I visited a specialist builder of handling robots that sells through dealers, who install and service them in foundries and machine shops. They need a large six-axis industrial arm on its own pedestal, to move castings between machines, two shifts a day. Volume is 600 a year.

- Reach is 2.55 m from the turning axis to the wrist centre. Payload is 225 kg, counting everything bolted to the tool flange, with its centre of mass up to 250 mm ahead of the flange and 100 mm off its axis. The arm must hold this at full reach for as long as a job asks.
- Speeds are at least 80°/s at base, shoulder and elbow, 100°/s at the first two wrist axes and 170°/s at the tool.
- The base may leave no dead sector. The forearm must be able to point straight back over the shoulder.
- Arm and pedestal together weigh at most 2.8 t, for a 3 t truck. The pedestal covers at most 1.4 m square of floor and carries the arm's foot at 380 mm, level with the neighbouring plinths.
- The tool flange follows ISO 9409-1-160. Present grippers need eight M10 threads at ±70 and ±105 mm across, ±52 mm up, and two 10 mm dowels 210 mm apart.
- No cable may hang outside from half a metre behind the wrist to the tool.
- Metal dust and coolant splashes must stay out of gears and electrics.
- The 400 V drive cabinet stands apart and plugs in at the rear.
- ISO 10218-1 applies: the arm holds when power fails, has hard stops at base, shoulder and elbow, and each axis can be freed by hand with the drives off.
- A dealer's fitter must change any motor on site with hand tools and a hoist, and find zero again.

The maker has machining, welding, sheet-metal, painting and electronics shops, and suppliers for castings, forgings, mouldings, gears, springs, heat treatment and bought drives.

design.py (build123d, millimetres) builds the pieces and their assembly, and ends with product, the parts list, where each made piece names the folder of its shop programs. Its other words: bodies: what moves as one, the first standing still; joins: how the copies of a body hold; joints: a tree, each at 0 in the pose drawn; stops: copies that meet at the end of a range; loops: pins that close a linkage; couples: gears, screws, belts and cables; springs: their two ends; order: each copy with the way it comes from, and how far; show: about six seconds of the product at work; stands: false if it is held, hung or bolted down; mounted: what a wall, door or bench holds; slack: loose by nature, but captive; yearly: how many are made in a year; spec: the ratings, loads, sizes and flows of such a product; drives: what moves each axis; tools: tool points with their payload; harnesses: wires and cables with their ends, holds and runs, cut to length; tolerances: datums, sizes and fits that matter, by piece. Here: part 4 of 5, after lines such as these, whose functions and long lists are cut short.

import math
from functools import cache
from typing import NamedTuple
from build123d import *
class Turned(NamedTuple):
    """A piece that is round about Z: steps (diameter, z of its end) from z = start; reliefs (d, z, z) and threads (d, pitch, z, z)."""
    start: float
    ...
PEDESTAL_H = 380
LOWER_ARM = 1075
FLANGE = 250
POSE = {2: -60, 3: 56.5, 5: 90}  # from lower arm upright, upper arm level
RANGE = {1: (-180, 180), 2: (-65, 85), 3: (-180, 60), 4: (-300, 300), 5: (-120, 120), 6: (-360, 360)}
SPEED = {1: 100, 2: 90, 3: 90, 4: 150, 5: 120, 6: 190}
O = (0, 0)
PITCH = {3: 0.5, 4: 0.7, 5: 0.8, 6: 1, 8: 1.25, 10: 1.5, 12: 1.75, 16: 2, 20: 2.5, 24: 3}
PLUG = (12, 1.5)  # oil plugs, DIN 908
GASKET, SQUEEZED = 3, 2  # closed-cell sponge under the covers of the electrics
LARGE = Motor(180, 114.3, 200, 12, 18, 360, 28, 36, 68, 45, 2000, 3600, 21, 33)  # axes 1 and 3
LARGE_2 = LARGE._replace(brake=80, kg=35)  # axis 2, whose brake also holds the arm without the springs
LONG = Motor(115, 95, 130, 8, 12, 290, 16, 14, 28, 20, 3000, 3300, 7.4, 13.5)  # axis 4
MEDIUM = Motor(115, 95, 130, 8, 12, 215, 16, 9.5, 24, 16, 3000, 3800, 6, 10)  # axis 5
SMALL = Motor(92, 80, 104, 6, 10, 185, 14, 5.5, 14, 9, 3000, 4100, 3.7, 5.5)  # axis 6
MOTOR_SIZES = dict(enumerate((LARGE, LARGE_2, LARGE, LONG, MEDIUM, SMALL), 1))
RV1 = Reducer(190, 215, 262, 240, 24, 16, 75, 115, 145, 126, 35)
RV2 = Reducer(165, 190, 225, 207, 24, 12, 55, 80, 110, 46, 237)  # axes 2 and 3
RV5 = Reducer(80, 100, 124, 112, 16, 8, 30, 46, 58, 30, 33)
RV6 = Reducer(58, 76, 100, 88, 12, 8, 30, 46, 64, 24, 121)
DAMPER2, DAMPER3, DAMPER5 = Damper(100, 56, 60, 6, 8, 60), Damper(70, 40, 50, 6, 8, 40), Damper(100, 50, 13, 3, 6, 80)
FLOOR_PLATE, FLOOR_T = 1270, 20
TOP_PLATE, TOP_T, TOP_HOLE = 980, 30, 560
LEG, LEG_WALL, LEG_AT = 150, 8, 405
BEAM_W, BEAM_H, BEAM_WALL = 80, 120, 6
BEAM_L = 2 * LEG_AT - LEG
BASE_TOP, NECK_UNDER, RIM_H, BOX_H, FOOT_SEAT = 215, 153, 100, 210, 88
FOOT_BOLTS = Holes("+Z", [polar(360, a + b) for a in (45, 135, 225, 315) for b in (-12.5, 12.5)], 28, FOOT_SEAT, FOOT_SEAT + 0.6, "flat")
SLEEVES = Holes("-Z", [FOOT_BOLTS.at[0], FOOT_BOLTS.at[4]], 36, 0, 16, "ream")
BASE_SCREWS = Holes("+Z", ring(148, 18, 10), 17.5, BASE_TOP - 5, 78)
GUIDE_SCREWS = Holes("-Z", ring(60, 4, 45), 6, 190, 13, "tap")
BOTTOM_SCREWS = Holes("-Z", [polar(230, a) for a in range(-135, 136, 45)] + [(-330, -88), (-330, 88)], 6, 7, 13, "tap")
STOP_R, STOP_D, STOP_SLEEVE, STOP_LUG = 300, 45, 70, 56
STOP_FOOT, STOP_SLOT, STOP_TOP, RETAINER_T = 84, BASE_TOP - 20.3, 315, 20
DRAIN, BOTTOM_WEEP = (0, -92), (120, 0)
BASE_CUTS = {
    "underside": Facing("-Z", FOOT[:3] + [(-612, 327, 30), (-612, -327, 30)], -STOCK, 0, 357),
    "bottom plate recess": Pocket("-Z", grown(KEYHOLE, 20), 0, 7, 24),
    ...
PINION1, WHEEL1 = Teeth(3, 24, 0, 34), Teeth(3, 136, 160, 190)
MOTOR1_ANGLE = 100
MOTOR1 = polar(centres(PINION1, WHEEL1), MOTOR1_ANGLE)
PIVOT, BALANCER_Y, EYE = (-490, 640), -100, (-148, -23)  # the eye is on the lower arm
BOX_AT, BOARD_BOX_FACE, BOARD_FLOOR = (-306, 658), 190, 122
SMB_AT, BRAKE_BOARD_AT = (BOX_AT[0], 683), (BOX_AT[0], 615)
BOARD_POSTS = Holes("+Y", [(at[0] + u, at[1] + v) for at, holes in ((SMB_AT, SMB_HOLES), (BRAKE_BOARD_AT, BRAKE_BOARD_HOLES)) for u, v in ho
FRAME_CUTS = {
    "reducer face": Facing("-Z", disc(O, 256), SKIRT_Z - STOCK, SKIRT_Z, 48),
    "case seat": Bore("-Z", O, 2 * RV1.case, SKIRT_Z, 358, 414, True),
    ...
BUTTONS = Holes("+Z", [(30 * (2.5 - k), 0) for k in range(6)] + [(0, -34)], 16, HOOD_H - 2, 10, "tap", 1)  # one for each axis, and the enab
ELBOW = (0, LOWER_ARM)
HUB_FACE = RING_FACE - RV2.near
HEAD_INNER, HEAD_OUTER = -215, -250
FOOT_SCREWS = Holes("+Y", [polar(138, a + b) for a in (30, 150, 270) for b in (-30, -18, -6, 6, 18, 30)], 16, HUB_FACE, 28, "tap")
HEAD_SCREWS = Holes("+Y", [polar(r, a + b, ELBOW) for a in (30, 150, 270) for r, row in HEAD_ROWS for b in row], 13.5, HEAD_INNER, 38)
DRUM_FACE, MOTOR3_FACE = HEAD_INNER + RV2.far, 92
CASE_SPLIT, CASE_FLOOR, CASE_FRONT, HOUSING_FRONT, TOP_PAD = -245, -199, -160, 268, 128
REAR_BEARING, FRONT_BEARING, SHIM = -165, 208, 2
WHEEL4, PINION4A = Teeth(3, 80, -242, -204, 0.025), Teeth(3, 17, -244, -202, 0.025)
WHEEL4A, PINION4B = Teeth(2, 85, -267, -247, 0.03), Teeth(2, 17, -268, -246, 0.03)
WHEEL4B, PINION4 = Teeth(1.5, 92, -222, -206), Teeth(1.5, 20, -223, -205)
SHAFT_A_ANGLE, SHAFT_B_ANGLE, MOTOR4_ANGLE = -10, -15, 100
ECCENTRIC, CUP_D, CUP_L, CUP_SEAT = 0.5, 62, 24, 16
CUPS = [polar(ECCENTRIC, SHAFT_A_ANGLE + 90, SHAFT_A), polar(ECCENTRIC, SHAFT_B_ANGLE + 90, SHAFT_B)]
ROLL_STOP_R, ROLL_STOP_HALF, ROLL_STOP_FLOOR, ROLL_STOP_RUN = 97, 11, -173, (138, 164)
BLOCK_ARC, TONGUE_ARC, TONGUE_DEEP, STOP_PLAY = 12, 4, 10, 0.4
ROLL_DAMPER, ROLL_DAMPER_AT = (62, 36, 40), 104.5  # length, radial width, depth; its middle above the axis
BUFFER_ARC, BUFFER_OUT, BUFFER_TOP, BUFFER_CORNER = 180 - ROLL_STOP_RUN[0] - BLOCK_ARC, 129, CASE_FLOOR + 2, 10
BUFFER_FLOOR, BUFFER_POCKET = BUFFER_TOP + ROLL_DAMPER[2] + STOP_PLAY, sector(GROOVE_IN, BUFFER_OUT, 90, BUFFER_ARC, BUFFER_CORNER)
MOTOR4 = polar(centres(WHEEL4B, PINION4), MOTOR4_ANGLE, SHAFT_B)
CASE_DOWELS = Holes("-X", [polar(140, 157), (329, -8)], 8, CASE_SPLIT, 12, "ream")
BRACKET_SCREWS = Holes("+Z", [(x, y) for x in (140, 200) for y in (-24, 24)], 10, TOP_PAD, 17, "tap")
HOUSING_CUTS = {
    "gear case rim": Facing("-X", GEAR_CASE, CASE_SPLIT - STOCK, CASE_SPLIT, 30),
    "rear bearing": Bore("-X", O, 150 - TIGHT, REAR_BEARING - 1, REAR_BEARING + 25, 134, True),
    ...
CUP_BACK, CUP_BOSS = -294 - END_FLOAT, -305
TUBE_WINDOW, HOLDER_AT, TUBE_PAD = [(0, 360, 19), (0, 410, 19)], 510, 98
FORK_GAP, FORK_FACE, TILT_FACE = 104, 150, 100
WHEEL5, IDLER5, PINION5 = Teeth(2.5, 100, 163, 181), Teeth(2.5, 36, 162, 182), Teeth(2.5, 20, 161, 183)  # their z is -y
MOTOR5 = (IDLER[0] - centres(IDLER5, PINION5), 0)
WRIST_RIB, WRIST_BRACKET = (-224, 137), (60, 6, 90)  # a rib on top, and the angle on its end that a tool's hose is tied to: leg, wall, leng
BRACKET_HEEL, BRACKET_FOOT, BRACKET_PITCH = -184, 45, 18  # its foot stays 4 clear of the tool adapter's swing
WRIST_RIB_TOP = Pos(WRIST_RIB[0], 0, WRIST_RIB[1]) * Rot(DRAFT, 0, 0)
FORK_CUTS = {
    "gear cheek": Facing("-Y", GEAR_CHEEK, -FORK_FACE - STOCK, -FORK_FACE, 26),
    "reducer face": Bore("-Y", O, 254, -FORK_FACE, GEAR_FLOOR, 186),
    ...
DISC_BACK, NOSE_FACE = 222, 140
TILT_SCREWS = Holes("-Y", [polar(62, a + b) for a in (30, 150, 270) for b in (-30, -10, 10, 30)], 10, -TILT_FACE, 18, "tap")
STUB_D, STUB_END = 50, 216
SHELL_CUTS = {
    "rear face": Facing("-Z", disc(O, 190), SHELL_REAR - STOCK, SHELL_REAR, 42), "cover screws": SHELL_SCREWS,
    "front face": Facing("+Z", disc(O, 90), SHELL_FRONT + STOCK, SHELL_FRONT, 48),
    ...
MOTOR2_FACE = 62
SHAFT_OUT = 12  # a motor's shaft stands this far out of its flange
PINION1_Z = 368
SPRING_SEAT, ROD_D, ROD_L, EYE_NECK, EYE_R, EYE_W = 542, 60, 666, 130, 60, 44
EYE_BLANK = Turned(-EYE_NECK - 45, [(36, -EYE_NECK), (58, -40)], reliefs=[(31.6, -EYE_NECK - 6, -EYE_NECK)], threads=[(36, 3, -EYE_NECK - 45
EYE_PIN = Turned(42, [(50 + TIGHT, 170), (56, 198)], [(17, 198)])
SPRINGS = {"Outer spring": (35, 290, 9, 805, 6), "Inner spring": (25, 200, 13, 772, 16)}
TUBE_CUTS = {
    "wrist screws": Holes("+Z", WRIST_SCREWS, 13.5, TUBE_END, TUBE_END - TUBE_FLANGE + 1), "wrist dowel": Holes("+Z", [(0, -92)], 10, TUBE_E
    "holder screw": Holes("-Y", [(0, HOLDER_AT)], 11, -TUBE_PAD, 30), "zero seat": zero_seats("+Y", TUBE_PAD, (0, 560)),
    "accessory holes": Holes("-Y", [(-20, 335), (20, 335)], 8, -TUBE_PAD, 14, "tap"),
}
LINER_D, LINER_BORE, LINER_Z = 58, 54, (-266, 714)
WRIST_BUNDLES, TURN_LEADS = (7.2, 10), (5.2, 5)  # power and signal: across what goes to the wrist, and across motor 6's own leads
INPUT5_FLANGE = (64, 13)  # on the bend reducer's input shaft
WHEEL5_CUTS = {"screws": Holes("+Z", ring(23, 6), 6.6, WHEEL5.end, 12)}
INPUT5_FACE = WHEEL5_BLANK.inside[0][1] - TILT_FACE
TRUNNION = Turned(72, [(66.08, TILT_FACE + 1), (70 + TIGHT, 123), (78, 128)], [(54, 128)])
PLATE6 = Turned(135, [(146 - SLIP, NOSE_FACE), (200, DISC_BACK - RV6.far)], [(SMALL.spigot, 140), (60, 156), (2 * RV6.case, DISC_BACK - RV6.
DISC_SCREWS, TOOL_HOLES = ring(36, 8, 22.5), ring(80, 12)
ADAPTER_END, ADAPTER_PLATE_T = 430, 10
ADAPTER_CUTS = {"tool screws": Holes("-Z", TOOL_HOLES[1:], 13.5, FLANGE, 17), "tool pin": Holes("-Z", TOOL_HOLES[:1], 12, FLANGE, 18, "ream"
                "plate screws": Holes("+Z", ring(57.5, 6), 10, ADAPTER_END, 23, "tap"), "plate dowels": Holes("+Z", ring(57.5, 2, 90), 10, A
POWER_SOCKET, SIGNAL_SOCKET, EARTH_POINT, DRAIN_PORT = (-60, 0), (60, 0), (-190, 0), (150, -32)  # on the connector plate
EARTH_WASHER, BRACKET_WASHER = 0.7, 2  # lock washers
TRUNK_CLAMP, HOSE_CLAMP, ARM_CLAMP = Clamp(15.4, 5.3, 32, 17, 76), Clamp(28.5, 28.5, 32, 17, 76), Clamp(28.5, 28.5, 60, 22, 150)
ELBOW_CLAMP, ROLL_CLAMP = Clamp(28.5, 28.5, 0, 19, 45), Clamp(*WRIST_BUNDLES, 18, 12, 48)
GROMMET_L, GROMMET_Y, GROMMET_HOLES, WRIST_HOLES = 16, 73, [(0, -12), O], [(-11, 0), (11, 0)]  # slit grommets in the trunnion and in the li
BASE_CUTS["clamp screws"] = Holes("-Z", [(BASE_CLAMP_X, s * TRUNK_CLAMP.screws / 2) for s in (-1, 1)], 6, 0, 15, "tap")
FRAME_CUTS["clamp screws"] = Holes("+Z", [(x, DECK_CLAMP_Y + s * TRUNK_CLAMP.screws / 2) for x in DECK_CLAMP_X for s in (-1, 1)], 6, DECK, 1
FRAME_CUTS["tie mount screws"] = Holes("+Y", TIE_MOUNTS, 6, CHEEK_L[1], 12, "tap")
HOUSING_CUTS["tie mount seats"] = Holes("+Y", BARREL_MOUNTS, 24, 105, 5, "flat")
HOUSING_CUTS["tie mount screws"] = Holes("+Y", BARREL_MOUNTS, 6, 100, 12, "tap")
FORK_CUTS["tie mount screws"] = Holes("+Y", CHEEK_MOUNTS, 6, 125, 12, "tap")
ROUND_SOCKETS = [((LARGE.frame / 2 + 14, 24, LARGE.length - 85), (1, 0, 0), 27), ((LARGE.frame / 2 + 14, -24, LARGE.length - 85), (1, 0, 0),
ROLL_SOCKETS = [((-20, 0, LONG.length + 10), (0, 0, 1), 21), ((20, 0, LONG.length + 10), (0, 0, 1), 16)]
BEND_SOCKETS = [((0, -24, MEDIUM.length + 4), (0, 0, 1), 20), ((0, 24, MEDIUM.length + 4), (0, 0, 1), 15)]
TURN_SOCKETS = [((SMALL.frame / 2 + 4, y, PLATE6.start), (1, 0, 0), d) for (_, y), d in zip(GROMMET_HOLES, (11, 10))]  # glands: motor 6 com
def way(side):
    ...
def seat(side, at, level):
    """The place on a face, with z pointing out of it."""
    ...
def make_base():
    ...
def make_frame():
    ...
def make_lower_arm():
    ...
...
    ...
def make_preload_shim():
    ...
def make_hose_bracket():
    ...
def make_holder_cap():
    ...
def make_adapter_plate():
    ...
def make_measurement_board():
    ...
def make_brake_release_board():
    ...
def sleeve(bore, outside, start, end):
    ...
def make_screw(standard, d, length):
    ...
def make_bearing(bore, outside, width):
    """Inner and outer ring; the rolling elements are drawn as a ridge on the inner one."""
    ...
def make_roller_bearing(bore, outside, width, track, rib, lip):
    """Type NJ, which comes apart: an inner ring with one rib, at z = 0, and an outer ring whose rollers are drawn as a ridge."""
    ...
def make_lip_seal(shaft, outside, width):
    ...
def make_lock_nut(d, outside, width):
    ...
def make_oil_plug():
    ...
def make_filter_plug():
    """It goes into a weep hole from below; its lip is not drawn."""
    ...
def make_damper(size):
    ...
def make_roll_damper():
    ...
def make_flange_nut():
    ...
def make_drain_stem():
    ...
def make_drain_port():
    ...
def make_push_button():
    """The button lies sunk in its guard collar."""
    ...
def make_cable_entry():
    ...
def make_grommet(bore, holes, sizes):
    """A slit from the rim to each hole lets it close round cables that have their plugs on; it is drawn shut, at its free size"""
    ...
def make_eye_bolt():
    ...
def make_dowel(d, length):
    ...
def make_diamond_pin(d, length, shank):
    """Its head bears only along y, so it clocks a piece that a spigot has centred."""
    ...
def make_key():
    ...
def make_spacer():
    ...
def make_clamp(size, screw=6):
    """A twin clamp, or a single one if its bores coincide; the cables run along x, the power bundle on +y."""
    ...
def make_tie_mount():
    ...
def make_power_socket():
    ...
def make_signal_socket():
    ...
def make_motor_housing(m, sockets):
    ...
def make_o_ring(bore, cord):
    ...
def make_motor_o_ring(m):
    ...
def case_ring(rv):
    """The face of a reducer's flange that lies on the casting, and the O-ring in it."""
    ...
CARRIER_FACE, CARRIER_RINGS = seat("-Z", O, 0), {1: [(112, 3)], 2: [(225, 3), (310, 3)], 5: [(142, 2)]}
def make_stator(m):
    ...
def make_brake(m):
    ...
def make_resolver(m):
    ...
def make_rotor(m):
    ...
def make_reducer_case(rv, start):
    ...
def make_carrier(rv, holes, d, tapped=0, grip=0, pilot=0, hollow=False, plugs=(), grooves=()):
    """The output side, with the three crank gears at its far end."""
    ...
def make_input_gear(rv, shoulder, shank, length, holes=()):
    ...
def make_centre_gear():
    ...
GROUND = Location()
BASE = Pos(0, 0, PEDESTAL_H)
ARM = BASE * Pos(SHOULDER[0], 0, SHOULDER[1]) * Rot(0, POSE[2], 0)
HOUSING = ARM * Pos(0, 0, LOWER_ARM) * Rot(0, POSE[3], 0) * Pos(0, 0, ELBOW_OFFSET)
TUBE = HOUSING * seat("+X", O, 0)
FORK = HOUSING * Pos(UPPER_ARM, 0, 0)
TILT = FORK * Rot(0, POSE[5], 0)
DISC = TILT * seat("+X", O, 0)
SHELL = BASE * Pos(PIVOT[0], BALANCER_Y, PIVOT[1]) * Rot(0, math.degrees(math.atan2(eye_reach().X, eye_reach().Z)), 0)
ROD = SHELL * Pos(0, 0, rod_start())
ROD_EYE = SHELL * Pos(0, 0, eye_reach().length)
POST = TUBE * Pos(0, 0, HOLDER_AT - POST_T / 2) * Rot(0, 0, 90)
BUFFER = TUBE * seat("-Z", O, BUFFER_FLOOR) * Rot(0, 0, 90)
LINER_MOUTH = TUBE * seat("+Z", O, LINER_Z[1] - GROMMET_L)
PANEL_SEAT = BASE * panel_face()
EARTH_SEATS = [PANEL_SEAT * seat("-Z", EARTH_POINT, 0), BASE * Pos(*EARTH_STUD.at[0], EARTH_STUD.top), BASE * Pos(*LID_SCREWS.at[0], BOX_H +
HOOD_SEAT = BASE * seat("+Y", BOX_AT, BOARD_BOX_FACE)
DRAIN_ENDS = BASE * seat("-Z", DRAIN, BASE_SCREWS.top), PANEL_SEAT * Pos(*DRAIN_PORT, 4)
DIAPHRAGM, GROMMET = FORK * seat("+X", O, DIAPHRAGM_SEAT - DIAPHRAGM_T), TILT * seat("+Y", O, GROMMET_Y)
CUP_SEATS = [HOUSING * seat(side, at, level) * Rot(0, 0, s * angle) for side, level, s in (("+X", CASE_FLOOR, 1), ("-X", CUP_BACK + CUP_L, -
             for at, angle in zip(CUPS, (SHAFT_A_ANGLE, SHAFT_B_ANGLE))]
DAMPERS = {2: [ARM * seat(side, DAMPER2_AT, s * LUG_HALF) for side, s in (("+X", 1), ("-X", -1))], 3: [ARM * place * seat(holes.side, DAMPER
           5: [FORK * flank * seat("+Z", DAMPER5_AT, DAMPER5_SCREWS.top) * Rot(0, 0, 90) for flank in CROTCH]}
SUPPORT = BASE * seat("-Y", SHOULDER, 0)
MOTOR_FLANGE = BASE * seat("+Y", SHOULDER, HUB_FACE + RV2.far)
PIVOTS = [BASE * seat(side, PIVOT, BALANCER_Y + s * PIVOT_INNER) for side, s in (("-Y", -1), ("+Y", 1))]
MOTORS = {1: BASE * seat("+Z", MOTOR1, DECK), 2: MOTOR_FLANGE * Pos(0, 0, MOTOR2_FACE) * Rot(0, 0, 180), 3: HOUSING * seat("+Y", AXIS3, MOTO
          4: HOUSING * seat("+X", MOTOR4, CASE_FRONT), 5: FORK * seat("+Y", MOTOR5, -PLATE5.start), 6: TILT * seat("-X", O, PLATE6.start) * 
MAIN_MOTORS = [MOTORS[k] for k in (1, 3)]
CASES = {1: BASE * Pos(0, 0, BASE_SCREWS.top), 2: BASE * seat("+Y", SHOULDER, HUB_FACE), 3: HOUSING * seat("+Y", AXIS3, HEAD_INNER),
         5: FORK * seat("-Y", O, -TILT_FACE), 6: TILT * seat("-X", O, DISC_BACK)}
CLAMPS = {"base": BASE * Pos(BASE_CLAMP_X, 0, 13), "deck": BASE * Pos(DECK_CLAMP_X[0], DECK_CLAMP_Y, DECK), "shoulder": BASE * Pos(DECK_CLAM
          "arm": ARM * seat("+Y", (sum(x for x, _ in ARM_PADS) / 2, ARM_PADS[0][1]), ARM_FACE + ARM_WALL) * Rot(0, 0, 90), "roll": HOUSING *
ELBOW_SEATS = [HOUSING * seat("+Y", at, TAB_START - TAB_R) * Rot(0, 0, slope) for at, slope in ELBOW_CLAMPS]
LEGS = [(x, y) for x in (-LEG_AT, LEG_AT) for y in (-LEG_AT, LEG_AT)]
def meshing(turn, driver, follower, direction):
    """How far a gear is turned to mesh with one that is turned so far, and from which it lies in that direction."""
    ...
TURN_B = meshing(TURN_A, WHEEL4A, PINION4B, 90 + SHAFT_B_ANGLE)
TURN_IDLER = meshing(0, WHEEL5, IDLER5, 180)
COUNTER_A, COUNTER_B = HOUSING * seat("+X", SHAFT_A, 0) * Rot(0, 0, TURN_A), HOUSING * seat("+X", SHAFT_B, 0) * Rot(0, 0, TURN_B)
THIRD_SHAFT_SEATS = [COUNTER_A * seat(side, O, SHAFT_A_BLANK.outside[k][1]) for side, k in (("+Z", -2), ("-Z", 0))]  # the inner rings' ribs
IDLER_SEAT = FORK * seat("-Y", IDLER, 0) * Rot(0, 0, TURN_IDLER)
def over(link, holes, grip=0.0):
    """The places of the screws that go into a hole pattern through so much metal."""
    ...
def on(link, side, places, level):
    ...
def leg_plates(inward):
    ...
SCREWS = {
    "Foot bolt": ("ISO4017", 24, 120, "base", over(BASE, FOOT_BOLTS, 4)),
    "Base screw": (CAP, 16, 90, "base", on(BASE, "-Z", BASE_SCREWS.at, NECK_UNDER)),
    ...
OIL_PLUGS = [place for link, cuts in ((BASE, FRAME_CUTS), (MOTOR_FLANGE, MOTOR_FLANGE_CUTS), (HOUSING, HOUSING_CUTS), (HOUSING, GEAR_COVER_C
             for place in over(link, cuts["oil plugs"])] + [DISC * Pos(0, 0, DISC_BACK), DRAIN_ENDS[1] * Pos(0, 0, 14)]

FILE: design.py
TIE_SEATS = [place for link, cuts in ((BASE, FRAME_CUTS), (FORK, FORK_CUTS), (HOUSING, HOUSING_CUTS)) for place in over(link, cuts["tie mount screws"])]
# name: the body that carries it, the face that it seals, bore and cord
# The joint faces of the two gear covers and of the bend motor plate get flange sealant, and the oil is not drawn
O_RINGS = {
    **{f"{name} case O-ring": (body, CASES[axis] * case_ring(rv)[0], case_ring(rv)[1]) for name, axis, rv, body in (
        ("Turret", 1, RV1, "turret"), ("Shoulder", 2, RV2, "turret"), ("Elbow", 3, RV2, "arm housing"), ("Bend", 5, RV5, "tube"), ("Turn", 6, RV6, "tilt"))},
    **{f"{name} O-ring": (body, CASES[axis] * CARRIER_FACE, CARRIER_RINGS[axis][k]) for name, axis, k, body in (
        ("Turret carrier", 1, 0, "base"), ("Shoulder inner", 2, 0, "lower arm"), ("Shoulder outer", 2, 1, "lower arm"), ("Bend carrier", 5, 0, "tilt"))},
    "Guide O-ring": ("base", BASE * seat("-Z", O, GUIDE_SCREWS.top), (100, 2)),
}
FOOT_HOLES, HEAD_HOLES = [(x, -z) for x, z in FOOT_SCREWS.at], [(x, LOWER_ARM - z) for x, z in HEAD_SCREWS.at]  # as the carriers see them


def copies(places, piece):
    return [place * piece for place in places]


def o_ring(name):
    _, face, (bore, cord) = O_RINGS[name]
    return face * Pos(0, 0, -0.4 * cord) * make_o_ring(bore, cord)


def screws(name):
    return copies(SCREWS[name][4], make_screw(*SCREWS[name][:3]))


if __name__ == "__main__":
    centre_bearing, spherical, front_bearing, rear_bearing = make_bearing(110, 140, 16), make_bearing(50, 90, 23), make_bearing(140, 190, 32), make_bearing(110, 150, 25)
    bearing_a, bearing_b, idler_bearing, tilt_bearing = make_roller_bearing(25, 52, 15, 31.5, 34.7, 43.3), make_bearing(20, 52, 15), make_bearing(20, 47, 14), make_bearing(70, 100, 16)
    assembly = Compound(children=[
        GROUND * make_floor_plate(),  # Floor plate-1
        *copies(on(GROUND, "+Z", LEGS, FLOOR_T), make_leg()),  # Leg
        *copies([Rot(0, 0, a) * seat("+X", (-LEG_AT - 18, PEDESTAL_H - TOP_T - BEAM_H / 2), -BEAM_L / 2) for a in (0, 90, 180, 270)], make_beam()),  # Beam
        *copies(leg_plates(True), make_gusset()),  # Gusset
        *copies(leg_plates(False), make_cleat()),  # Cleat
        Pos(0, 0, PEDESTAL_H - TOP_T) * make_top_plate(),  # Top plate-1
        *copies(on(BASE, "+Z", SLEEVES.at, 0), make_guide_sleeve()),  # Guide sleeve
        *copies(over(BASE, FOOT_BOLTS), sleeve(25, 44, 0, 4)),  # Foot washer
        BASE * make_base(),  # Base-1
        BASE * Pos(0, 0, BOTTOM_SCREWS.top - 2) * make_bottom_plate(),  # Bottom plate-1
        *copies(over(BASE, BASE_CUTS["weep holes"]) + on(BASE, "-Z", [BOTTOM_WEEP], BOTTOM_SCREWS.top - 2), make_filter_plug()),  # Filter plug
        BASE * Pos(0, 0, BOX_H - SQUEEZED) * make_rear_cover_gasket(),  # Rear cover gasket-1
        BASE * Pos(0, 0, BOX_H) * make_rear_cover(),  # Rear cover-1
        PANEL_SEAT * Pos(0, 0, -SQUEEZED) * make_connector_plate_gasket(),  # Connector plate gasket-1
        DRAIN_ENDS[0] * make_drain_stem(),  # Drain stem-1
        DRAIN_ENDS[1] * make_drain_port(),  # Drain port-1
        PANEL_SEAT * make_connector_plate(),  # Connector plate-1
        PANEL_SEAT * Pos(*POWER_SOCKET, 4) * make_power_socket(),  # Power socket-1
        PANEL_SEAT * Pos(*SIGNAL_SOCKET, 4) * make_signal_socket(),  # Signal socket-1
        BASE * make_cable_guide(),  # Cable guide-1
        BASE * Pos(-STOP_R, 0) * make_stop_pin(),  # Stop pin-1
        BASE * Pos(-STOP_R, 0) * sleeve(STOP_D - 1, STOP_SLEEVE, STOP_TOP - 75, STOP_TOP - 3),  # Stop pin sleeve-1
        BASE * Pos(0, 0, BASE_TOP) * make_stop_pin_retainer(),  # Stop pin retainer-1
        CASES[1] * make_reducer_case(RV1, 8),  # Turret reducer case-1
        CASES[1] * make_carrier(RV1, BASE_SCREWS.at, 16, tapped=38, hollow=True, plugs=[DRAIN], grooves=CARRIER_RINGS[1]),  # Turret reducer carrier-1
        CASES[1] * make_centre_gear(),  # Centre gear-1
        BASE * Pos(0, 0, 406) * centre_bearing[0],  # Centre bearing inner-1
        BASE * Pos(0, 0, 406) * centre_bearing[1],  # Centre bearing outer-1
        BASE * seat("-Z", O, 438) * make_lip_seal(100, 125, 12),  # Centre seal-1
        BASE * make_frame(),  # Frame-1
        BASE * make_guide_collar(),  # Guide collar-1
        BASE * seat("+Z", MOTOR1, PINION1_Z) * Rot(0, 0, meshing(0, WHEEL1, PINION1, MOTOR1_ANGLE)) * make_turret_pinion(),  # Turret pinion-1
        *copies(MAIN_MOTORS, make_motor_housing(LARGE, ROUND_SOCKETS)),  # Main motor housing
        *copies(MAIN_MOTORS, make_stator(LARGE)),  # Main motor stator
        *copies(MAIN_MOTORS, make_rotor(LARGE)),  # Main motor rotor
        *copies(MAIN_MOTORS, make_brake(LARGE)),  # Main motor brake
        *copies(MAIN_MOTORS, make_resolver(LARGE)),  # Main motor resolver
        *copies([m * Pos(0, 0, 0.8) for m in MAIN_MOTORS], make_motor_o_ring(LARGE)),  # Main motor O-ring
        MOTORS[2] * make_motor_housing(LARGE_2, ROUND_SOCKETS),  # Shoulder motor housing-1
        MOTORS[2] * make_stator(LARGE_2),  # Shoulder motor stator-1
        MOTORS[2] * make_rotor(LARGE_2),  # Shoulder motor rotor-1
        MOTORS[2] * make_brake(LARGE_2),  # Shoulder motor brake-1
        MOTORS[2] * make_resolver(LARGE_2),  # Shoulder motor resolver-1
        MOTORS[2] * Pos(0, 0, 0.8) * make_motor_o_ring(LARGE_2),  # Shoulder motor O-ring-1
        CASES[2] * make_reducer_case(RV2, 6),  # Shoulder reducer case-1
        ARM * seat("+Y", O, HUB_FACE) * make_carrier(RV2, FOOT_HOLES[::-1], 16, grip=66, grooves=CARRIER_RINGS[2]),  # Shoulder reducer carrier-1
        CASES[2] * make_input_gear(RV2, RV2.far + MOTOR2_FACE - SHAFT_OUT, LARGE.socket + 0.05, 38),  # Shoulder input gear-1
        MOTOR_FLANGE * make_motor_flange(),  # Motor flange-1
        SUPPORT * make_shoulder_shaft(),  # Shoulder shaft-1
        SUPPORT * Pos(0, 0, 300) * spherical[0],  # Support bearing inner-1
        SUPPORT * Pos(0, 0, 300) * spherical[1],  # Support bearing outer-1
        SUPPORT * Pos(0, 0, 323) * make_lock_nut(50, 70, 11),  # Shoulder lock nut-1
        SUPPORT * make_bearing_cap(),  # Bearing cap-1
        *copies(over(BASE, BOARD_POSTS), make_spacer()),  # Board spacer
        BASE * seat("+Y", SMB_AT, BOARD_FLOOR + 8) * make_measurement_board(),  # Measurement board-1
        BASE * seat("+Y", BRAKE_BOARD_AT, BOARD_FLOOR + 8) * make_brake_release_board(),  # Brake release board-1
        BASE * make_cable_entry(),  # Cable entry-1
        HOOD_SEAT * make_board_cover_gasket(),  # Board cover gasket-1
        HOOD_SEAT * make_board_cover(),  # Board cover-1
        *copies(over(HOOD_SEAT, BUTTONS), make_push_button()),  # Brake release button
        *copies(PIVOTS, make_pivot_housing()),  # Pivot housing
        *copies(PIVOTS, sleeve(STUB_D, 60.06, -1.3, 43.7)),  # Pivot bush
        SHELL * make_balancer_shell(),  # Balancer shell-1
        SHELL * make_balancer_cover(),  # Balancer cover-1
        SHELL * make_rod_guide(),  # Rod guide-1
        *copies([SHELL * Pos(0, 0, z) for z in (400, 536)], turned(Turned(0, [(70.08, 50)], [(ROD_D + 0.1, 50)], 0.6))),  # Rod bush
        *copies(over(SHELL, SHELL_CUTS["eye bolt"]), make_eye_bolt()),  # Lifting eye
        ROD * Pos(0, 0, SPRINGS["Outer spring"][4]) * make_outer_spring(),  # Outer spring-1
        ROD * Pos(0, 0, SPRINGS["Inner spring"][4]) * make_inner_spring(),  # Inner spring-1
        ROD * make_piston(),  # Piston-1
        ROD * make_piston_rod(),  # Piston rod-1
        ROD_EYE * make_rod_eye(),  # Rod eye-1
        ROD_EYE * seat("+Y", O, -11.5) * spherical[0],  # Eye bearing inner-1
        ROD_EYE * seat("+Y", O, -11.5) * spherical[1],  # Eye bearing outer-1
        ROD_EYE * seat("-Y", O, -11.5) * make_eye_spacer(),  # Eye spacer-1
        ROD_EYE * seat("+Y", O, 11.5) * make_wide_eye_spacer(),  # Wide eye spacer-1
        ARM * seat("-Y", EYE, -EYE_PIN.outside[-1][1]) * sleeve(17, 30, 0, 3),  # Eye pin washer-1
        ARM * seat("-Y", EYE, 0) * make_eye_pin(),  # Eye pin-1
        ARM * make_lower_arm(),  # Lower arm-1
        *copies(DAMPERS[2], make_damper(DAMPER2)),  # Shoulder damper
        *copies(DAMPERS[3], make_damper(DAMPER3)),  # Elbow damper
        *copies(DAMPERS[5], make_damper(DAMPER5)),  # Wrist damper
        CASES[3] * make_reducer_case(RV2, 6),  # Elbow reducer case-1
        ARM * seat("+Y", ELBOW, HEAD_INNER) * make_carrier(RV2, HEAD_HOLES, 12, tapped=26),  # Elbow reducer carrier-1
        CASES[3] * make_input_gear(RV2, MOTOR3_FACE - HEAD_INNER - SHAFT_OUT, LARGE.socket + 0.05, 38),  # Elbow input gear-1
        HOUSING * make_arm_housing(),  # Arm housing-1
        HOUSING * make_gear_cover(),  # Gear cover-1
        *copies(over(HOUSING, CASE_DOWELS, -11), make_dowel(8, 20)),  # Cover dowel
        HOUSING * make_hose_bracket(),  # Hose bracket-1
        *copies(ELBOW_SEATS, make_clamp(ELBOW_CLAMP)),  # Elbow clamp
        MOTORS[4] * make_motor_housing(LONG, ROLL_SOCKETS),  # Roll motor housing-1
        MOTORS[4] * make_stator(LONG),  # Roll motor stator-1
        MOTORS[4] * make_rotor(LONG),  # Roll motor rotor-1
        MOTORS[4] * make_brake(LONG),  # Roll motor brake-1
        MOTORS[4] * make_resolver(LONG),  # Roll motor resolver-1
        MOTORS[4] * Pos(0, 0, 0.8) * make_motor_o_ring(LONG),  # Roll motor O-ring-1
        MOTORS[5] * make_motor_housing(MEDIUM, BEND_SOCKETS),  # Bend motor housing-1
        MOTORS[5] * make_stator(MEDIUM),  # Bend motor stator-1
        MOTORS[5] * make_rotor(MEDIUM),  # Bend motor rotor-1
        MOTORS[5] * make_brake(MEDIUM),  # Bend motor brake-1
        MOTORS[5] * make_resolver(MEDIUM),  # Bend motor resolver-1
        MOTORS[5] * Pos(0, 0, 0.8) * make_motor_o_ring(MEDIUM),  # Bend motor O-ring-1
        *copies(CUP_SEATS, make_eccentric_cup()),  # Eccentric cup
        *copies([cup * Pos(0, 0, CUP_L + 0.8) for cup in CUP_SEATS], make_o_ring(17, 2)),  # Cup O-ring
        *copies(on(HOUSING, "+X", CUPS, CASE_FRONT - 4) + on(HOUSING, "-X", CUPS, CUP_BOSS), make_flange_nut()),  # Cup nut
        HOUSING * seat("+X", MOTOR4, 0) * Rot(0, 0, meshing(TURN_B, WHEEL4B, PINION4, 90 + MOTOR4_ANGLE)) * make_roll_pinion(),  # Roll pinion-1
        COUNTER_B * make_first_wheel(),  # First wheel-1
        COUNTER_B * make_second_pinion_shaft(),  # Second pinion shaft-1
        *copies([COUNTER_B * Pos(0, 0, z) for z in (-198, -286)], bearing_b[0]),  # Second shaft bearing inner
        *copies([COUNTER_B * Pos(0, 0, z) for z in (-198, -286)], bearing_b[1]),  # Second shaft bearing outer
        COUNTER_A * make_second_wheel(),  # Second wheel-1
        COUNTER_A * make_third_pinion_shaft(),  # Third pinion shaft-1
        *copies(THIRD_SHAFT_SEATS, bearing_a[0]),  # Third shaft bearing inner
        *copies(THIRD_SHAFT_SEATS, bearing_a[1]),  # Third shaft bearing outer
        TUBE * make_roll_wheel(),  # Roll wheel-1
        TUBE * make_key(),  # Roll key-1
        TUBE * Pos(0, 0, REAR_BEARING - SHIM) * make_preload_shim(),  # Preload shim-1
        TUBE * seat("-Z", O, ROLL_STOP_FLOOR - STOP_PLAY) * Rot(0, 0, -90) * make_roll_stop(),  # Roll stop-1

        BUFFER * make_roll_damper(),  # Roll damper-1
        *copies([BUFFER, BUFFER * Pos(0, 0, ROLL_DAMPER[2]) * Rot(0, 180, 0)], make_buffer_shoe()),  # Buffer shoe
        BUFFER * Pos(0, 0, BUFFER_FLOOR - BUFFER_TOP) * make_buffer_keeper(),  # Buffer keeper-1
        TUBE * seat("-Z", O, -226) * make_lock_nut(95, 125, 17),  # Roll lock nut-1
        TUBE * make_roll_shaft(),  # Roll shaft-1
        TUBE * make_arm_tube(),  # Arm tube-1
        TUBE * Pos(0, 0, FRONT_BEARING) * front_bearing[0],  # Front tube bearing inner-1
        TUBE * Pos(0, 0, FRONT_BEARING) * front_bearing[1],  # Front tube bearing outer-1
        TUBE * Pos(0, 0, REAR_BEARING) * rear_bearing[0],  # Rear tube bearing inner-1
        TUBE * Pos(0, 0, REAR_BEARING) * rear_bearing[1],  # Rear tube bearing outer-1
        TUBE * seat("-Z", O, 267) * make_lip_seal(170, 200, 15),  # Front tube seal-1
        TUBE * Pos(0, 0, -260) * make_lip_seal(80, 100, 10),  # Rear tube seal-1
        TUBE * seat("-Y", (0, HOLDER_AT), -TUBE_PAD) * make_holder_cap(),  # Holder cap-1
        POST * make_holder_post(),  # Holder post-1
        TUBE * Pos(0, 0, LINER_Z[0]) * make_cable_liner(),  # Cable liner-1
        LINER_MOUTH * make_grommet(LINER_BORE, WRIST_HOLES, WRIST_BUNDLES),  # Liner grommet-1
        *copies(over(TUBE, TUBE_CUTS["wrist dowel"], -12.5), make_dowel(10, 24)),  # Wrist dowel
        FORK * make_wrist_fork(),  # Wrist fork-1
        DIAPHRAGM * make_wrist_diaphragm(),  # Wrist diaphragm-1
        FORK * make_wrist_gear_cover(),  # Wrist gear cover-1
        FORK * make_wrist_cable_cover(),  # Wrist cable cover-1
        FORK * seat("+Y", O, FORK_FACE) * make_wrist_cover_gasket(),  # Wrist cover gasket-1
        FORK * WRIST_RIB_TOP * Pos(-WRIST_BRACKET[2] / 2, BRACKET_HEEL) * Plane.YZ.location * make_wrist_bracket(),  # Wrist bracket-1
        FORK * seat("-Y", MOTOR5, 0) * make_bend_motor_plate(),  # Bend motor plate-1
        FORK * seat("-Y", MOTOR5, 0) * Rot(0, 0, meshing(TURN_IDLER, IDLER5, PINION5, 180)) * make_bend_pinion(),  # Bend pinion-1
        IDLER_SEAT * make_idler_pin(),  # Idler pin-1
        IDLER_SEAT * Pos(0, 0, 165) * idler_bearing[0],  # Idler bearing inner-1
        IDLER_SEAT * Pos(0, 0, 165) * idler_bearing[1],  # Idler bearing outer-1
        IDLER_SEAT * Pos(0, 0, 179) * sleeve(6.4, 25, 0, 2),  # Idler washer-1
        IDLER_SEAT * make_idler_gear(),  # Idler gear-1
        FORK * seat("-Y", O, 0) * make_bend_wheel(),  # Bend wheel-1
        CASES[5] * make_reducer_case(RV5, 5),  # Bend reducer case-1
        TILT * seat("-Y", O, -TILT_FACE) * make_carrier(RV5, TILT_SCREWS.at, 10, grip=30, pilot=60, grooves=CARRIER_RINGS[5]),  # Bend reducer carrier-1
        CASES[5] * make_input_gear(RV5, INPUT5_FACE - INPUT5_FLANGE[1], INPUT5_FLANGE[0] - 0.02, INPUT5_FLANGE[1], WHEEL5_CUTS["screws"].at),  # Bend input gear-1
        TILT * make_tilt_body(),  # Tilt body-1
        TILT * seat("+Y", O, 0) * make_trunnion(),  # Trunnion-1
        GROMMET * make_grommet(TRUNNION.inside[0][0], GROMMET_HOLES, TURN_LEADS),  # Trunnion grommet-1
        TILT * seat("+Y", O, 0) * make_trunnion_spacer(),  # Trunnion spacer-1
        FORK * seat("+Y", O, 107) * tilt_bearing[0],  # Trunnion bearing inner-1
        FORK * seat("+Y", O, 107) * tilt_bearing[1],  # Trunnion bearing outer-1
        DISC * make_turn_motor_plate(),  # Turn motor plate-1
        MOTORS[6] * make_motor_housing(SMALL, TURN_SOCKETS),  # Turn motor housing-1
        MOTORS[6] * make_stator(SMALL),  # Turn motor stator-1
        MOTORS[6] * make_rotor(SMALL),  # Turn motor rotor-1
        MOTORS[6] * make_brake(SMALL),  # Turn motor brake-1
        MOTORS[6] * make_resolver(SMALL),  # Turn motor resolver-1
        MOTORS[6] * Pos(0, 0, 0.8) * make_motor_o_ring(SMALL),  # Turn motor O-ring-1
        CASES[6] * make_reducer_case(RV6, 5),  # Turn reducer case-1
        CASES[6] * make_carrier(RV6, DISC_SCREWS, 10, tapped=18, plugs=[O]),  # Turn reducer carrier-1
        CASES[6] * make_input_gear(RV6, DISC_BACK - PLATE6.start - SHAFT_OUT, SMALL.socket + 0.03, 20),  # Turn input gear-1
        DISC * make_tool_disc(),  # Tool disc-1
        DISC * make_tool_adapter(),  # Tool adapter-1
        DISC * Pos(*TOOL_HOLES[0], FLANGE - 13) * make_diamond_pin(12, 28, 13),  # Adapter dowel-1
        *copies(over(DISC, ADAPTER_CUTS["plate dowels"], -14.5), make_dowel(10, 24)),  # Adapter plate dowel
        DISC * Pos(0, 0, ADAPTER_END) * make_adapter_plate(),  # Adapter plate-1
        o_ring("Turret case O-ring"),  # Turret case O-ring-1
        o_ring("Shoulder case O-ring"),  # Shoulder case O-ring-1
        o_ring("Elbow case O-ring"),  # Elbow case O-ring-1
        o_ring("Bend case O-ring"),  # Bend case O-ring-1
        o_ring("Turn case O-ring"),  # Turn case O-ring-1
        o_ring("Turret carrier O-ring"),  # Turret carrier O-ring-1
        o_ring("Shoulder inner O-ring"),  # Shoulder inner O-ring-1
        o_ring("Shoulder outer O-ring"),  # Shoulder outer O-ring-1
        o_ring("Bend carrier O-ring"),  # Bend carrier O-ring-1
        o_ring("Guide O-ring"),  # Guide O-ring-1
        *copies(OIL_PLUGS, make_oil_plug()),  # Oil plug
        *copies([CLAMPS["base"], CLAMPS["deck"]], make_clamp(TRUNK_CLAMP)),  # Trunk clamp
        CLAMPS["shoulder"] * make_clamp(HOSE_CLAMP),  # Hose clamp-1
        CLAMPS["arm"] * make_clamp(ARM_CLAMP, 12),  # Arm clamp-1
        CLAMPS["roll"] * make_clamp(ROLL_CLAMP),  # Roll clamp-1
        *copies(TIE_SEATS, make_tie_mount()),  # Tie mount
        *screws("Foot bolt"),  # Foot bolt
        *screws("Base screw"),  # Base screw
        *screws("Cable guide screw"),  # Cable guide screw
        *screws("Bottom plate screw"),  # Bottom plate screw
        *screws("Rear cover screw"),  # Rear cover screw
        *screws("Connector plate screw"),  # Connector plate screw
        *copies(EARTH_SEATS, sleeve(6.4, 11, 0, EARTH_WASHER)),  # Earth lock washer
        *screws("Base earth screw"),  # Base earth screw
        *screws("Earth screw"),  # Earth screw
        *screws("Eye pin screw"),  # Eye pin screw
        *screws("Idler screw"),  # Idler screw
        *screws("Socket screw"),  # Socket screw
        *screws("Retainer screw"),  # Retainer screw
        *screws("Base clamp screw"),  # Base clamp screw
        *screws("Frame screw"),  # Frame screw
        *screws("Motor 1 screw"),  # Motor 1 screw
        *screws("Shoulder case screw"),  # Shoulder case screw
        *screws("Motor 2 screw"),  # Motor 2 screw
        *screws("Bearing cap screw"),  # Bearing cap screw
        *screws("Pivot screw"),  # Pivot screw
        *screws("Board screw"),  # Board screw
        *screws("Board cover screw"),  # Board cover screw
        *screws("Deck clamp screw"),  # Deck clamp screw
        *screws("Balancer cover screw"),  # Balancer cover screw
        *screws("Rod guide screw"),  # Rod guide screw
        *screws("Piston screw"),  # Piston screw
        *screws("Shoulder carrier screw"),  # Shoulder carrier screw
        *screws("Elbow carrier screw"),  # Elbow carrier screw
        *screws("Arm clamp screw"),  # Arm clamp screw
        *screws("Elbow case screw"),  # Elbow case screw
        *screws("Motor 3 screw"),  # Motor 3 screw
        *screws("Motor 4 screw"),  # Motor 4 screw
        *screws("Gear cover screw"),  # Gear cover screw
        *copies(over(HOUSING, BRACKET_SCREWS, 6), sleeve(10.7, 16.6, 0, BRACKET_WASHER)),  # Bracket lock washer
        *screws("Bracket screw"),  # Bracket screw
        *screws("Elbow clamp screw"),  # Elbow clamp screw
        *screws("Collar screw"),  # Collar screw
        *screws("Shoulder damper screw"),  # Shoulder damper screw
        *screws("Elbow damper screw"),  # Elbow damper screw
        *screws("Wrist damper screw"),  # Wrist damper screw
        *screws("Idler pin screw"),  # Idler pin screw
        *screws("Bend wheel screw"),  # Bend wheel screw
        *screws("Roll clamp screw"),  # Roll clamp screw
        *screws("Holder screw"),  # Holder screw
        *screws("Pinch screw"),  # Pinch screw
        *screws("Keeper screw"),  # Keeper screw
        *screws("Wrist bracket screw"),  # Wrist bracket screw
        *screws("Wrist screw"),  # Wrist screw
        *screws("Bend case screw"),  # Bend case screw
        *screws("Motor plate screw"),  # Motor plate screw
        *screws("Motor 5 screw"),  # Motor 5 screw
        *screws("Wrist cover screw"),  # Wrist cover screw
        *screws("Cable cover screw"),  # Cable cover screw
        *screws("Bend carrier screw"),  # Bend carrier screw
        *screws("Turn case screw"),  # Turn case screw
        *screws("Motor 6 screw"),  # Motor 6 screw
        *screws("Tool disc screw"),  # Tool disc screw
        *screws("Adapter screw"),  # Adapter screw
        *screws("Adapter plate screw"),  # Adapter plate screw
    ])


# ================================================================ The product
ORANGE, WHITE, GREY, DARK = "#dd4f16 paint", "#e4e8ec paint", "#aab2b8 paint", "#23272e paint"
IRON, ALU, S235, SHEET, TOUGH, GEAR, C45 = "ductile iron", "aluminium A356", "mild steel S235", "steel DC01", "alloy steel 42CrMo4", "case-hardening steel 16MnCr5", "steel C45"
MADE = [
    (S235, WHITE, ["Floor plate", "Leg", "Beam", "Gusset", "Cleat", "Top plate"]),
    (IRON, ORANGE, ["Base", "Frame", "Motor flange", "Pivot housing", "Balancer shell", "Balancer cover", "Lower arm", "Arm housing", "Arm tube", "Wrist fork", "Tilt body"]),
    (ALU, ORANGE, ["Gear cover", "Wrist gear cover", "Wrist cable cover", "Board cover"]),
    (SHEET, GREY, ["Bottom plate", "Rear cover"]), (SHEET, "steel", ["Preload shim", "Buffer keeper"]), (S235, GREY, ["Connector plate", "Hose bracket", "Wrist bracket"]), (S235, ORANGE, ["Stop pin retainer"]),
    (GEAR, "steel", ["Turret pinion", "Roll pinion", "First wheel", "Second pinion shaft", "Second wheel", "Third pinion shaft", "Roll wheel", "Bend pinion", "Idler gear", "Bend wheel"]),
    (TOUGH, "steel", ["Shoulder shaft", "Eye pin", "Roll shaft", "Idler pin", "Trunnion"]), (TOUGH, "blackened steel", ["Rod eye", "Tool disc"]), (C45, "blackened steel", ["Stop pin", "Eccentric cup"]),
    (C45, "steel", ["Guide sleeve", "Cable guide", "Piston", "Eye spacer", "Wide eye spacer", "Trunnion spacer", "Bend motor plate", "Roll stop", "Buffer shoe"]), (C45, ORANGE, ["Bearing cap", "Rod guide", "Turn motor plate"]),
    ("hardened shaft steel", "chrome", ["Piston rod"]), ("spring steel", "blackened steel", list(SPRINGS)),
    ("acetal (POM)", "black plastic", ["Holder cap", "Holder post", "Guide collar"]), ("HDPE", "white plastic", ["Cable liner"]),
    ("foam", "black rubber", ["Board cover gasket", "Rear cover gasket", "Connector plate gasket", "Wrist cover gasket"]), ("rubber NBR", "black rubber", ["Wrist diaphragm"]),
    (IRON, DARK, ["Tool adapter"]), (S235, DARK, ["Adapter plate"]), ("FR4", "green plastic", ["Measurement board", "Brake release board"]),
]


def each(name, count=0, first=1):
    return [f"{name}-{k}" for k in range(first, first + (count or len(SCREWS[name][4])))]


def one(*names):
    return [name if name[-1].isdigit() else f"{name}-1" for name in names]


def tapped(places, d, start, end, pitch=0):
    return [{"male": False, "d": d, "pitch": pitch or PITCH[d], "from": [*at, start], "to": [*at, end]} for at in places]


def stud(d, length, pitch=0):
    return [{"male": True, "d": d, "pitch": pitch or PITCH[d], "from": [0, 0, 0], "to": [0, 0, -length]}]


def bought(name, grams, finish="steel", material="steel", **more):
    return {"bought": name, "grams": round(grams), "finish": finish, "material": material, **more}


def motor_pieces(kind, m, finish):
    name = f"AC servo motor {m.rated * m.rpm / 9550:.1f} kW 400 V {m.amps} A, {m.rated} N m rated at {m.rpm} rpm, top speed {m.top_rpm} rpm, with resolver, PTC thermistor and 24 V brake {m.brake} N m"
    shares = {"stator": (400, "copper"), "rotor": (230, "steel"), "brake": (120, "blackened steel"), "resolver": (20, "brass")}
    return {f"{kind} motor housing": bought(name, 230 * m.kg, finish, "aluminium"),
            **{f"{kind} motor {part}": bought(name, share * m.kg, look) for part, (share, look) in shares.items()},
            f"{kind} motor O-ring": {"bought": f"ORING {int(m.spigot + 3)}x2", "material": "rubber NBR"}}


def reducer_pieces(axis, rv, kg, gear, threads=()):
    name = f"{axis.lower()} cycloidal reducer, ratio {rv.ratio}, case {2 * rv.case} mm, with angular-contact main bearings and seals"
    return {f"{axis} reducer case": bought(name, 1000 * kg[0], ORANGE), f"{axis} reducer carrier": bought(name, 1000 * kg[1], threads=list(threads)), gear: bought(name, 1000 * kg[2])}


def bearing_pieces(name, kind, grams, inner_share=0.45):
    return {f"{name} inner": bought(kind, inner_share * grams), f"{name} outer": bought(kind, (1 - inner_share) * grams)}


PIECES = {
    **{name: {"folder": name.lower().replace(" ", "_"), "material": material, "finish": finish} for material, finish, names in MADE for name in names},
    **{name: {"bought": f"{standard} M{d}x{length}"} for name, (standard, d, length, _, _) in SCREWS.items()},
    **{name: {"bought": "ORING {}x{}".format(*size), "material": "rubber NBR"} for name, (_, _, size) in O_RINGS.items()},
    **motor_pieces("Main", LARGE, ORANGE), **motor_pieces("Shoulder", LARGE_2, ORANGE), **motor_pieces("Roll", LONG, ORANGE), **motor_pieces("Bend", MEDIUM, "black paint"), **motor_pieces("Turn", SMALL, "black paint"),
    **reducer_pieces("Turret", RV1, (52, 85, 24), "Centre gear", tapped(BASE_SCREWS.at, 16, 0, 38) + tapped([DRAIN], PLUG[0], 0, 14, PLUG[1])),
    **reducer_pieces("Shoulder", RV2, (28, 50, 1), "Shoulder input gear"),
    **reducer_pieces("Elbow", RV2, (28, 50, 3), "Elbow input gear", tapped(HEAD_HOLES, 12, 0, 26)),
    **reducer_pieces("Bend", RV5, (6, 7, 0.3), "Bend input gear"),
    **reducer_pieces("Turn", RV6, (4.5, 4, 0.2), "Turn input gear", tapped(DISC_SCREWS, 10, 0, 18) + tapped([O], PLUG[0], 0, 14, PLUG[1])),
    **bearing_pieces("Centre bearing", "ball bearing 61822, 110 x 140 x 16", 500), **bearing_pieces("Trunnion bearing", "sealed ball bearing 61914, 70 x 100 x 16", 340),
    **bearing_pieces("Support bearing", "sealed spherical roller bearing 22210 C3, 50 x 90 x 23", 600), **bearing_pieces("Eye bearing", "sealed spherical roller bearing 22210 C3, 50 x 90 x 23", 600),
    **bearing_pieces("Front tube bearing", "taper roller bearing 32928, 140 x 190 x 32", 2500), **bearing_pieces("Rear tube bearing", "taper roller bearing 32922, 110 x 150 x 25", 1250),
    **bearing_pieces("Second shaft bearing", "cylindrical roller bearing NJ 304, 20 x 52 x 15", 150), **bearing_pieces("Third shaft bearing", "cylindrical roller bearing NJ 205, 25 x 52 x 15", 140, inner_share=0.26),
    **bearing_pieces("Idler bearing", "ball bearing 6204 C3, 20 x 47 x 14", 105),
    "Centre seal": bought("rotary lip seal 100 x 125 x 12", 70, "black rubber", "rubber FKM"),
    "Front tube seal": bought("rotary lip seal 170 x 200 x 15", 170, "black rubber", "rubber FKM"),
    "Rear tube seal": bought("rotary lip seal 80 x 100 x 10", 40, "black rubber", "rubber FKM"),
    "Shoulder lock nut": bought("slotted lock nut KM10, M50 x 1.5, with thread lock", 140, "chrome", threads=tapped([O], 50, 0, 11, 1.5)),
    "Roll lock nut": bought("slotted lock nut KM19, M95 x 2, with thread lock", 620, threads=tapped([O], 95, 0, 17, 2)),
    "Earth lock washer": {"bought": "serrated lock washer DIN 6798 A 6.4", "finish": "zinc steel", "material": "spring steel"},
    "Bracket lock washer": bought("wedge lock washer pair DIN 25201, M10", 2),
    "Idler washer": bought("large washer 6.4 x 25 x 2", 7, "zinc steel"),
    "Roll key": bought("parallel key DIN 6885 A 28 x 16, 50 long", 155),
    "Cup nut": bought("serrated flange nut DIN 6923 M12", 20, "zinc steel", threads=tapped([O], 12, 0, 12)), "Cup O-ring": {"bought": "ORING 17x2", "material": "rubber NBR"},
    "Pivot bush": bought("graphite-plugged plain bearing bush 50 x 60 x 45", 340, "bronze", "bronze"), "Rod bush": bought("graphite-plugged plain bearing bush 60 x 70 x 50", 440, "bronze", "bronze"),
    "Lifting eye": bought("eye bolt DIN 580 M12", 180, "blackened steel", threads=stud(12, 20)),
    **{f"{name} damper": bought(f"polyurethane buffer block {size.length} x {size.width} x {size.height}, 95 Shore A, on a {size.back} mm steel plate", grams, "black rubber", "TPU")
       for name, size, grams in (("Shoulder", DAMPER2, 600), ("Elbow", DAMPER3, 260), ("Wrist", DAMPER5, 170))},
    "Roll damper": bought("polyurethane spring block {} x {} x {}, 95 Shore A, oil-resistant".format(*ROLL_DAMPER), 108, "black rubber", "TPU"),
    "Stop pin sleeve": bought(f"polyurethane buffer tube {STOP_SLEEVE} x {STOP_D - 1} x 72, 95 Shore A", 195, "black rubber", "TPU"),
    "Drain stem": bought("long straight hose fitting M12 x 1.5 for 12 mm hose, with seal", 60, "zinc steel", threads=stud(PLUG[0], 10, PLUG[1])),
    "Drain port": bought("bulkhead hose fitting M16 x 1.5 for 12 mm hose, with M12 x 1.5 port", 55, "zinc steel", threads=stud(16, 6, 1.5) + tapped([O], PLUG[0], 14, 1, PLUG[1])),
    "Brake release button": bought("momentary push button M16 x 1, IP67, with guard collar and silver contacts, 24 V 5 A", 18, "black plastic", "PA6", threads=stud(BUTTONS.d, 12, BUTTONS.pitch)),
    "Cable entry": bought("split cable entry grommet 88 x 26, IP66", 70, "black rubber", "rubber NBR"),
    "Trunnion grommet": bought("slit sealing grommet 54 x 16 for two cables", 40, "black rubber", "rubber NBR"),
    "Liner grommet": bought("slit sealing grommet 54 x 16 for two bundles", 38, "black rubber", "rubber NBR"),
    "Eye pin washer": {"bought": "ISO7089 M16"}, "Adapter dowel": bought("diamond locating pin 12 x 28, hardened", 20), "Adapter plate dowel": {"bought": "ISO2338 10x24"},
    "Oil plug": bought("screw plug DIN 908 M12 x 1.5 with seal", 12, "zinc steel", threads=stud(PLUG[0], 10, PLUG[1])),
    "Filter plug": bought("push-in drain plug for an 8 mm hole, rubber with a sintered bronze filter", 2, "black rubber", "rubber NBR"),
    "Foot washer": {"bought": "ISO7089 M24"}, "Cover dowel": {"bought": "ISO2338 8x20"}, "Wrist dowel": {"bought": "ISO2338 10x24"},
    "Board spacer": bought("hexagon spacer M3 x 8, male and female", 2, "brass", "brass", threads=stud(3, 6) + tapped([O], 3, 8, 2)),
    "Power socket": bought("heavy-duty modular bulkhead socket, size 24B, 12 poles 40 A, 18 poles 16 A and two earth terminals, 500 V", 420, GREY, "aluminium"),
    "Signal socket": bought("M23 flange socket, 6 poles", 60, "chrome", "brass"),
    "Elbow clamp": bought("conduit clamp 28.5 mm", 110, "#6f8092 paint", "aluminium"),
    **{name: bought(f"twin cable clamp {size.power} / {size.signal} mm", grams, "black plastic", "PA6")
       for name, size, grams in (("Trunk clamp", TRUNK_CLAMP, 70), ("Hose clamp", HOSE_CLAMP, 50), ("Arm clamp", ARM_CLAMP, 160), ("Roll clamp", ROLL_CLAMP, 35))},
    "Tie mount": bought("cable tie mount with M6 stud", 4, "black plastic", "PA6", threads=stud(6, 9)),
}
for screw_name in ("Frame", "Retainer", "Bearing cap", "Pivot", "Balancer cover", "Elbow carrier", "Elbow case", "Gear cover", "Wrist", "Wrist cover", "Cable cover", "Turn case"):
    PIECES[f"{screw_name} screw"]["finish"] = ORANGE  # the last coat goes over the assembled robot
PIECES["Adapter screw"]["finish"] = "blackened steel"
PIECES["Rod eye"]["threads"] = [{"male": True, "d": 36, "pitch": 3, "from": [0, 0, EYE_BLANK.threads[0][3]], "to": [0, 0, EYE_BLANK.start]}]
PIECES["Piston rod"]["threads"] = tapped([O], 36, ROD_L, ROD_L - 50, 3)
PIECES["Bend input gear"]["threads"] = tapped(WHEEL5_CUTS["screws"].at, 6, INPUT5_FACE, INPUT5_FACE - INPUT5_FLANGE[1])

MOTOR_NAMES = {1: ("Main", 1), 2: ("Shoulder", 1), 3: ("Main", 2), 4: ("Roll", 1), 5: ("Bend", 1), 6: ("Turn", 1)}


def motor_part(axis, part):
    return "{0} motor {2}-{1}".format(*MOTOR_NAMES[axis], part)


def motor_fixed(axis):
    return [motor_part(axis, part) for part in ("housing", "stator", "brake", "resolver")]


def motor_on(*axes):
    return [name for axis in axes for name in (*motor_fixed(axis), motor_part(axis, "O-ring"))]


BODIES = {
    "base": ["Base-1"],
    "stop pin": one("Stop pin", "Stop pin sleeve"),
    "roll stop": ["Roll stop-1"],
    "turret": [*one("Frame", "Turret reducer case", "Centre bearing outer", "Centre seal", "Shoulder reducer case", "Motor flange", "Support bearing outer", "Bearing cap", "Measurement board",
                    "Brake release board", "Board cover", "Board cover gasket", "Cable entry", "Guide collar", "Trunk clamp-2", "Hose clamp"), *motor_on(1, 2), *each("Board spacer", len(BOARD_POSTS.at)), *each("Pivot housing", 2),
               *each("Pivot bush", 2), *each("Oil plug", 4), *each("Tie mount", 4), *each("Brake release button", len(BUTTONS.at))],
    "centre gear": one("Centre gear", "Centre bearing inner"),
    "rotor 1": one(motor_part(1, "rotor"), "Turret pinion"),
    "rotor 2": one(motor_part(2, "rotor"), "Shoulder input gear"),
    "balancer": [*one("Balancer shell", "Balancer cover", "Rod guide", "Lifting eye", *SPRINGS), *each("Rod bush", 2)],
    "balancer rod": one("Piston rod", "Piston", "Rod eye", "Eye bearing outer"),
    "lower arm": [*one("Lower arm", "Shoulder reducer carrier", "Shoulder shaft", "Support bearing inner", "Shoulder lock nut", "Eye bearing inner", "Eye pin", "Elbow reducer carrier", "Arm clamp"),
                  *one("Eye spacer", "Wide eye spacer", "Eye pin washer"), *each("Shoulder damper", 2), *each("Elbow damper", 2)],
    "arm housing": [*one("Arm housing", "Elbow reducer case", "Gear cover", "Hose bracket", "Front tube bearing outer", "Rear tube bearing outer", "Front tube seal",
                         "Rear tube seal", "Roll clamp"), *motor_on(3, 4), *each("Elbow clamp", 2), *each("Cover dowel", 2), *each("Second shaft bearing outer", 2), *each("Third shaft bearing outer", 2),
                    *each("Oil plug", 4, 5), *each("Tie mount", 2, 7), *each("Bracket lock washer", 4), *each("Eccentric cup", 4), *each("Cup O-ring", 4), *each("Cup nut", 4),
                    *each("Buffer shoe", 2), *one("Roll damper", "Buffer keeper")],
    "rotor 3": one(motor_part(3, "rotor"), "Elbow input gear"),
    "rotor 4": one(motor_part(4, "rotor"), "Roll pinion"),
    "second shaft": [*one("Second pinion shaft", "First wheel"), *each("Second shaft bearing inner", 2)],
    "third shaft": [*one("Third pinion shaft", "Second wheel"), *each("Third shaft bearing inner", 2)],
    "tube": [*one("Arm tube", "Roll shaft", "Roll wheel", "Roll key", "Preload shim", "Wrist diaphragm", "Roll lock nut", "Front tube bearing inner", "Rear tube bearing inner", "Holder cap", "Holder post", "Wrist dowel", "Wrist fork",
                  "Cable liner", "Liner grommet", "Wrist bracket", "Wrist cover gasket", "Wrist gear cover", "Wrist cable cover", "Bend motor plate", "Idler pin", "Idler bearing inner", "Bend reducer case", "Trunnion bearing outer"), *motor_on(5),
             *each("Oil plug", 2, 9), *each("Tie mount", 2, 5), *each("Wrist damper", 2), "Idler washer-1"],
    "rotor 5": one(motor_part(5, "rotor"), "Bend pinion"),
    "idler": one("Idler gear", "Idler bearing outer"),
    "bend input": one("Bend input gear", "Bend wheel"),
    "tilt": [*one("Tilt body", "Bend reducer carrier", "Trunnion", "Trunnion spacer", "Trunnion grommet", "Trunnion bearing inner", "Turn motor plate", "Turn reducer case"), *motor_on(6)],
    "rotor 6": one(motor_part(6, "rotor"), "Turn input gear"),
    "flange": one("Tool disc", "Turn reducer carrier", "Tool adapter", "Adapter plate", "Adapter dowel", *each("Adapter plate dowel", 2), "Oil plug-11"),
}
for screw_name, screw in SCREWS.items():
    BODIES[screw[3]] += each(screw_name)
for ring_name, (carried_by, _, _) in O_RINGS.items():
    BODIES[carried_by] += one(ring_name)

# Seals, grommets, filter plugs and dowels are sold oversize, and drawn at the size of their seats
# The motors' maker presses each pinion or input gear into the bare rotor, before that goes into its bearings; motor and gear then slide into mesh as one.
# The roll shaft is shrunk into the tube
PRESSED = [("Centre bearing inner", "Centre gear"), ("Centre seal", "Frame"), ("Shoulder shaft", "Lower arm"), ("Support bearing inner", "Shoulder shaft"),
           ("Eye bearing outer", "Rod eye"), ("Eye bearing inner", "Eye pin"), ("Eye pin", "Lower arm"), ("Roll shaft", "Arm tube"), ("Roll key", "Roll shaft"), ("Roll wheel", "Roll shaft"),
           ("Front tube bearing inner", "Arm tube"), ("Front tube bearing outer", "Arm housing"), ("Rear tube bearing inner", "Roll shaft"), ("Rear tube bearing outer", "Arm housing"),
           ("Front tube seal", "Arm housing"), ("Rear tube seal", "Gear cover"), ("First wheel", "Second pinion shaft"), ("Second wheel", "Third pinion shaft"), ("Wrist dowel", "Arm tube"),
           ("Idler pin", "Bend motor plate"), ("Idler bearing outer", "Idler gear"), ("Trunnion", "Tilt body"), ("Trunnion grommet", "Trunnion"), ("Liner grommet", "Cable liner"), ("Stop pin sleeve", "Stop pin"),
           ("Filter plug-1", "Base"), ("Filter plug-2", "Base"), ("Filter plug-3", "Bottom plate"),
           ("Adapter dowel", "Tool disc"), *((dowel, "Tool adapter") for dowel in each("Adapter plate dowel", 2)),
           ("Trunnion bearing inner", "Trunnion"), *(BODIES[f"rotor {axis}"] for axis in MOTORS),
           *(pair for k in (1, 2) for pair in (
               (f"Pivot bush-{k}", f"Pivot housing-{k}"), (f"Rod bush-{k}", "Rod guide"), (f"Cover dowel-{k}", "Arm housing"),
               (f"Second shaft bearing inner-{k}", "Second pinion shaft"),
               (f"Third shaft bearing inner-{k}", "Third pinion shaft")))]
# MAG fillet welds. The top plate is not milled afterwards; shims under the foot level it
WELDED = [*((leg, plate) for leg in each("Leg", 4) for plate in ("Floor plate", "Top plate")),
          *((f"Beam-{k}", f"Leg-{leg}") for k, legs in enumerate(((1, 3), (3, 4), (4, 2), (2, 1)), 1) for leg in legs),
          *((f"{name}-{k}", to) for name in ("Gusset", "Cleat") for k in range(1, 9) for to in (f"Leg-{(k + 1) // 2}", "Floor plate"))]


def point(link, *at):
    return list((link * Pos(*at)).position)


def toward(link, side):
    return list((link * Pos(way(side) if isinstance(side, str) else Vector(side))).position - link.position)


def hinge(name, fixed, moving, link, side="+Z", axis=0):
    limits = {"range": [end - POSE.get(axis, 0) for end in RANGE[axis]]} if axis else {}
    return {"name": name, "type": "hinge", "on": fixed, "moves": moving, "at": point(link, 0, 0, 0), "axis": toward(link, side), **limits}


def geared(follows, drive, driven, driver, between):
    return {"follows": follows, "drive": drive, "ratio": -driver.count / driven.count, "between": one(*between)}


def reduced(follows, axis, ratio, *between):
    return {"follows": follows, "drive": f"axis {axis}", "ratio": ratio, "between": one(*between), "unit": True}


RATIOS = {1: RV1.ratio * WHEEL1.count / PINION1.count, 2: RV2.ratio, 3: RV2.ratio, 5: RV5.ratio * WHEEL5.count / PINION5.count, 6: RV6.ratio,
          4: WHEEL4.count / PINION4A.count * WHEEL4A.count / PINION4B.count * WHEEL4B.count / PINION4.count}
EFFICIENCY = {1: 0.85, 2: 0.85, 3: 0.85, 4: 0.96, 5: 0.85, 6: 0.85}
DRIVES = [{"joint": f"axis {axis}", "by": [motor_part(axis, "stator"), motor_part(axis, "rotor")], "rated": round(m.rated * RATIOS[axis] * EFFICIENCY[axis], -1),
           "peak": round(m.peak * RATIOS[axis] * EFFICIENCY[axis], -1), "speed": SPEED[axis], "brake": True} for axis, m in MOTOR_SIZES.items()]
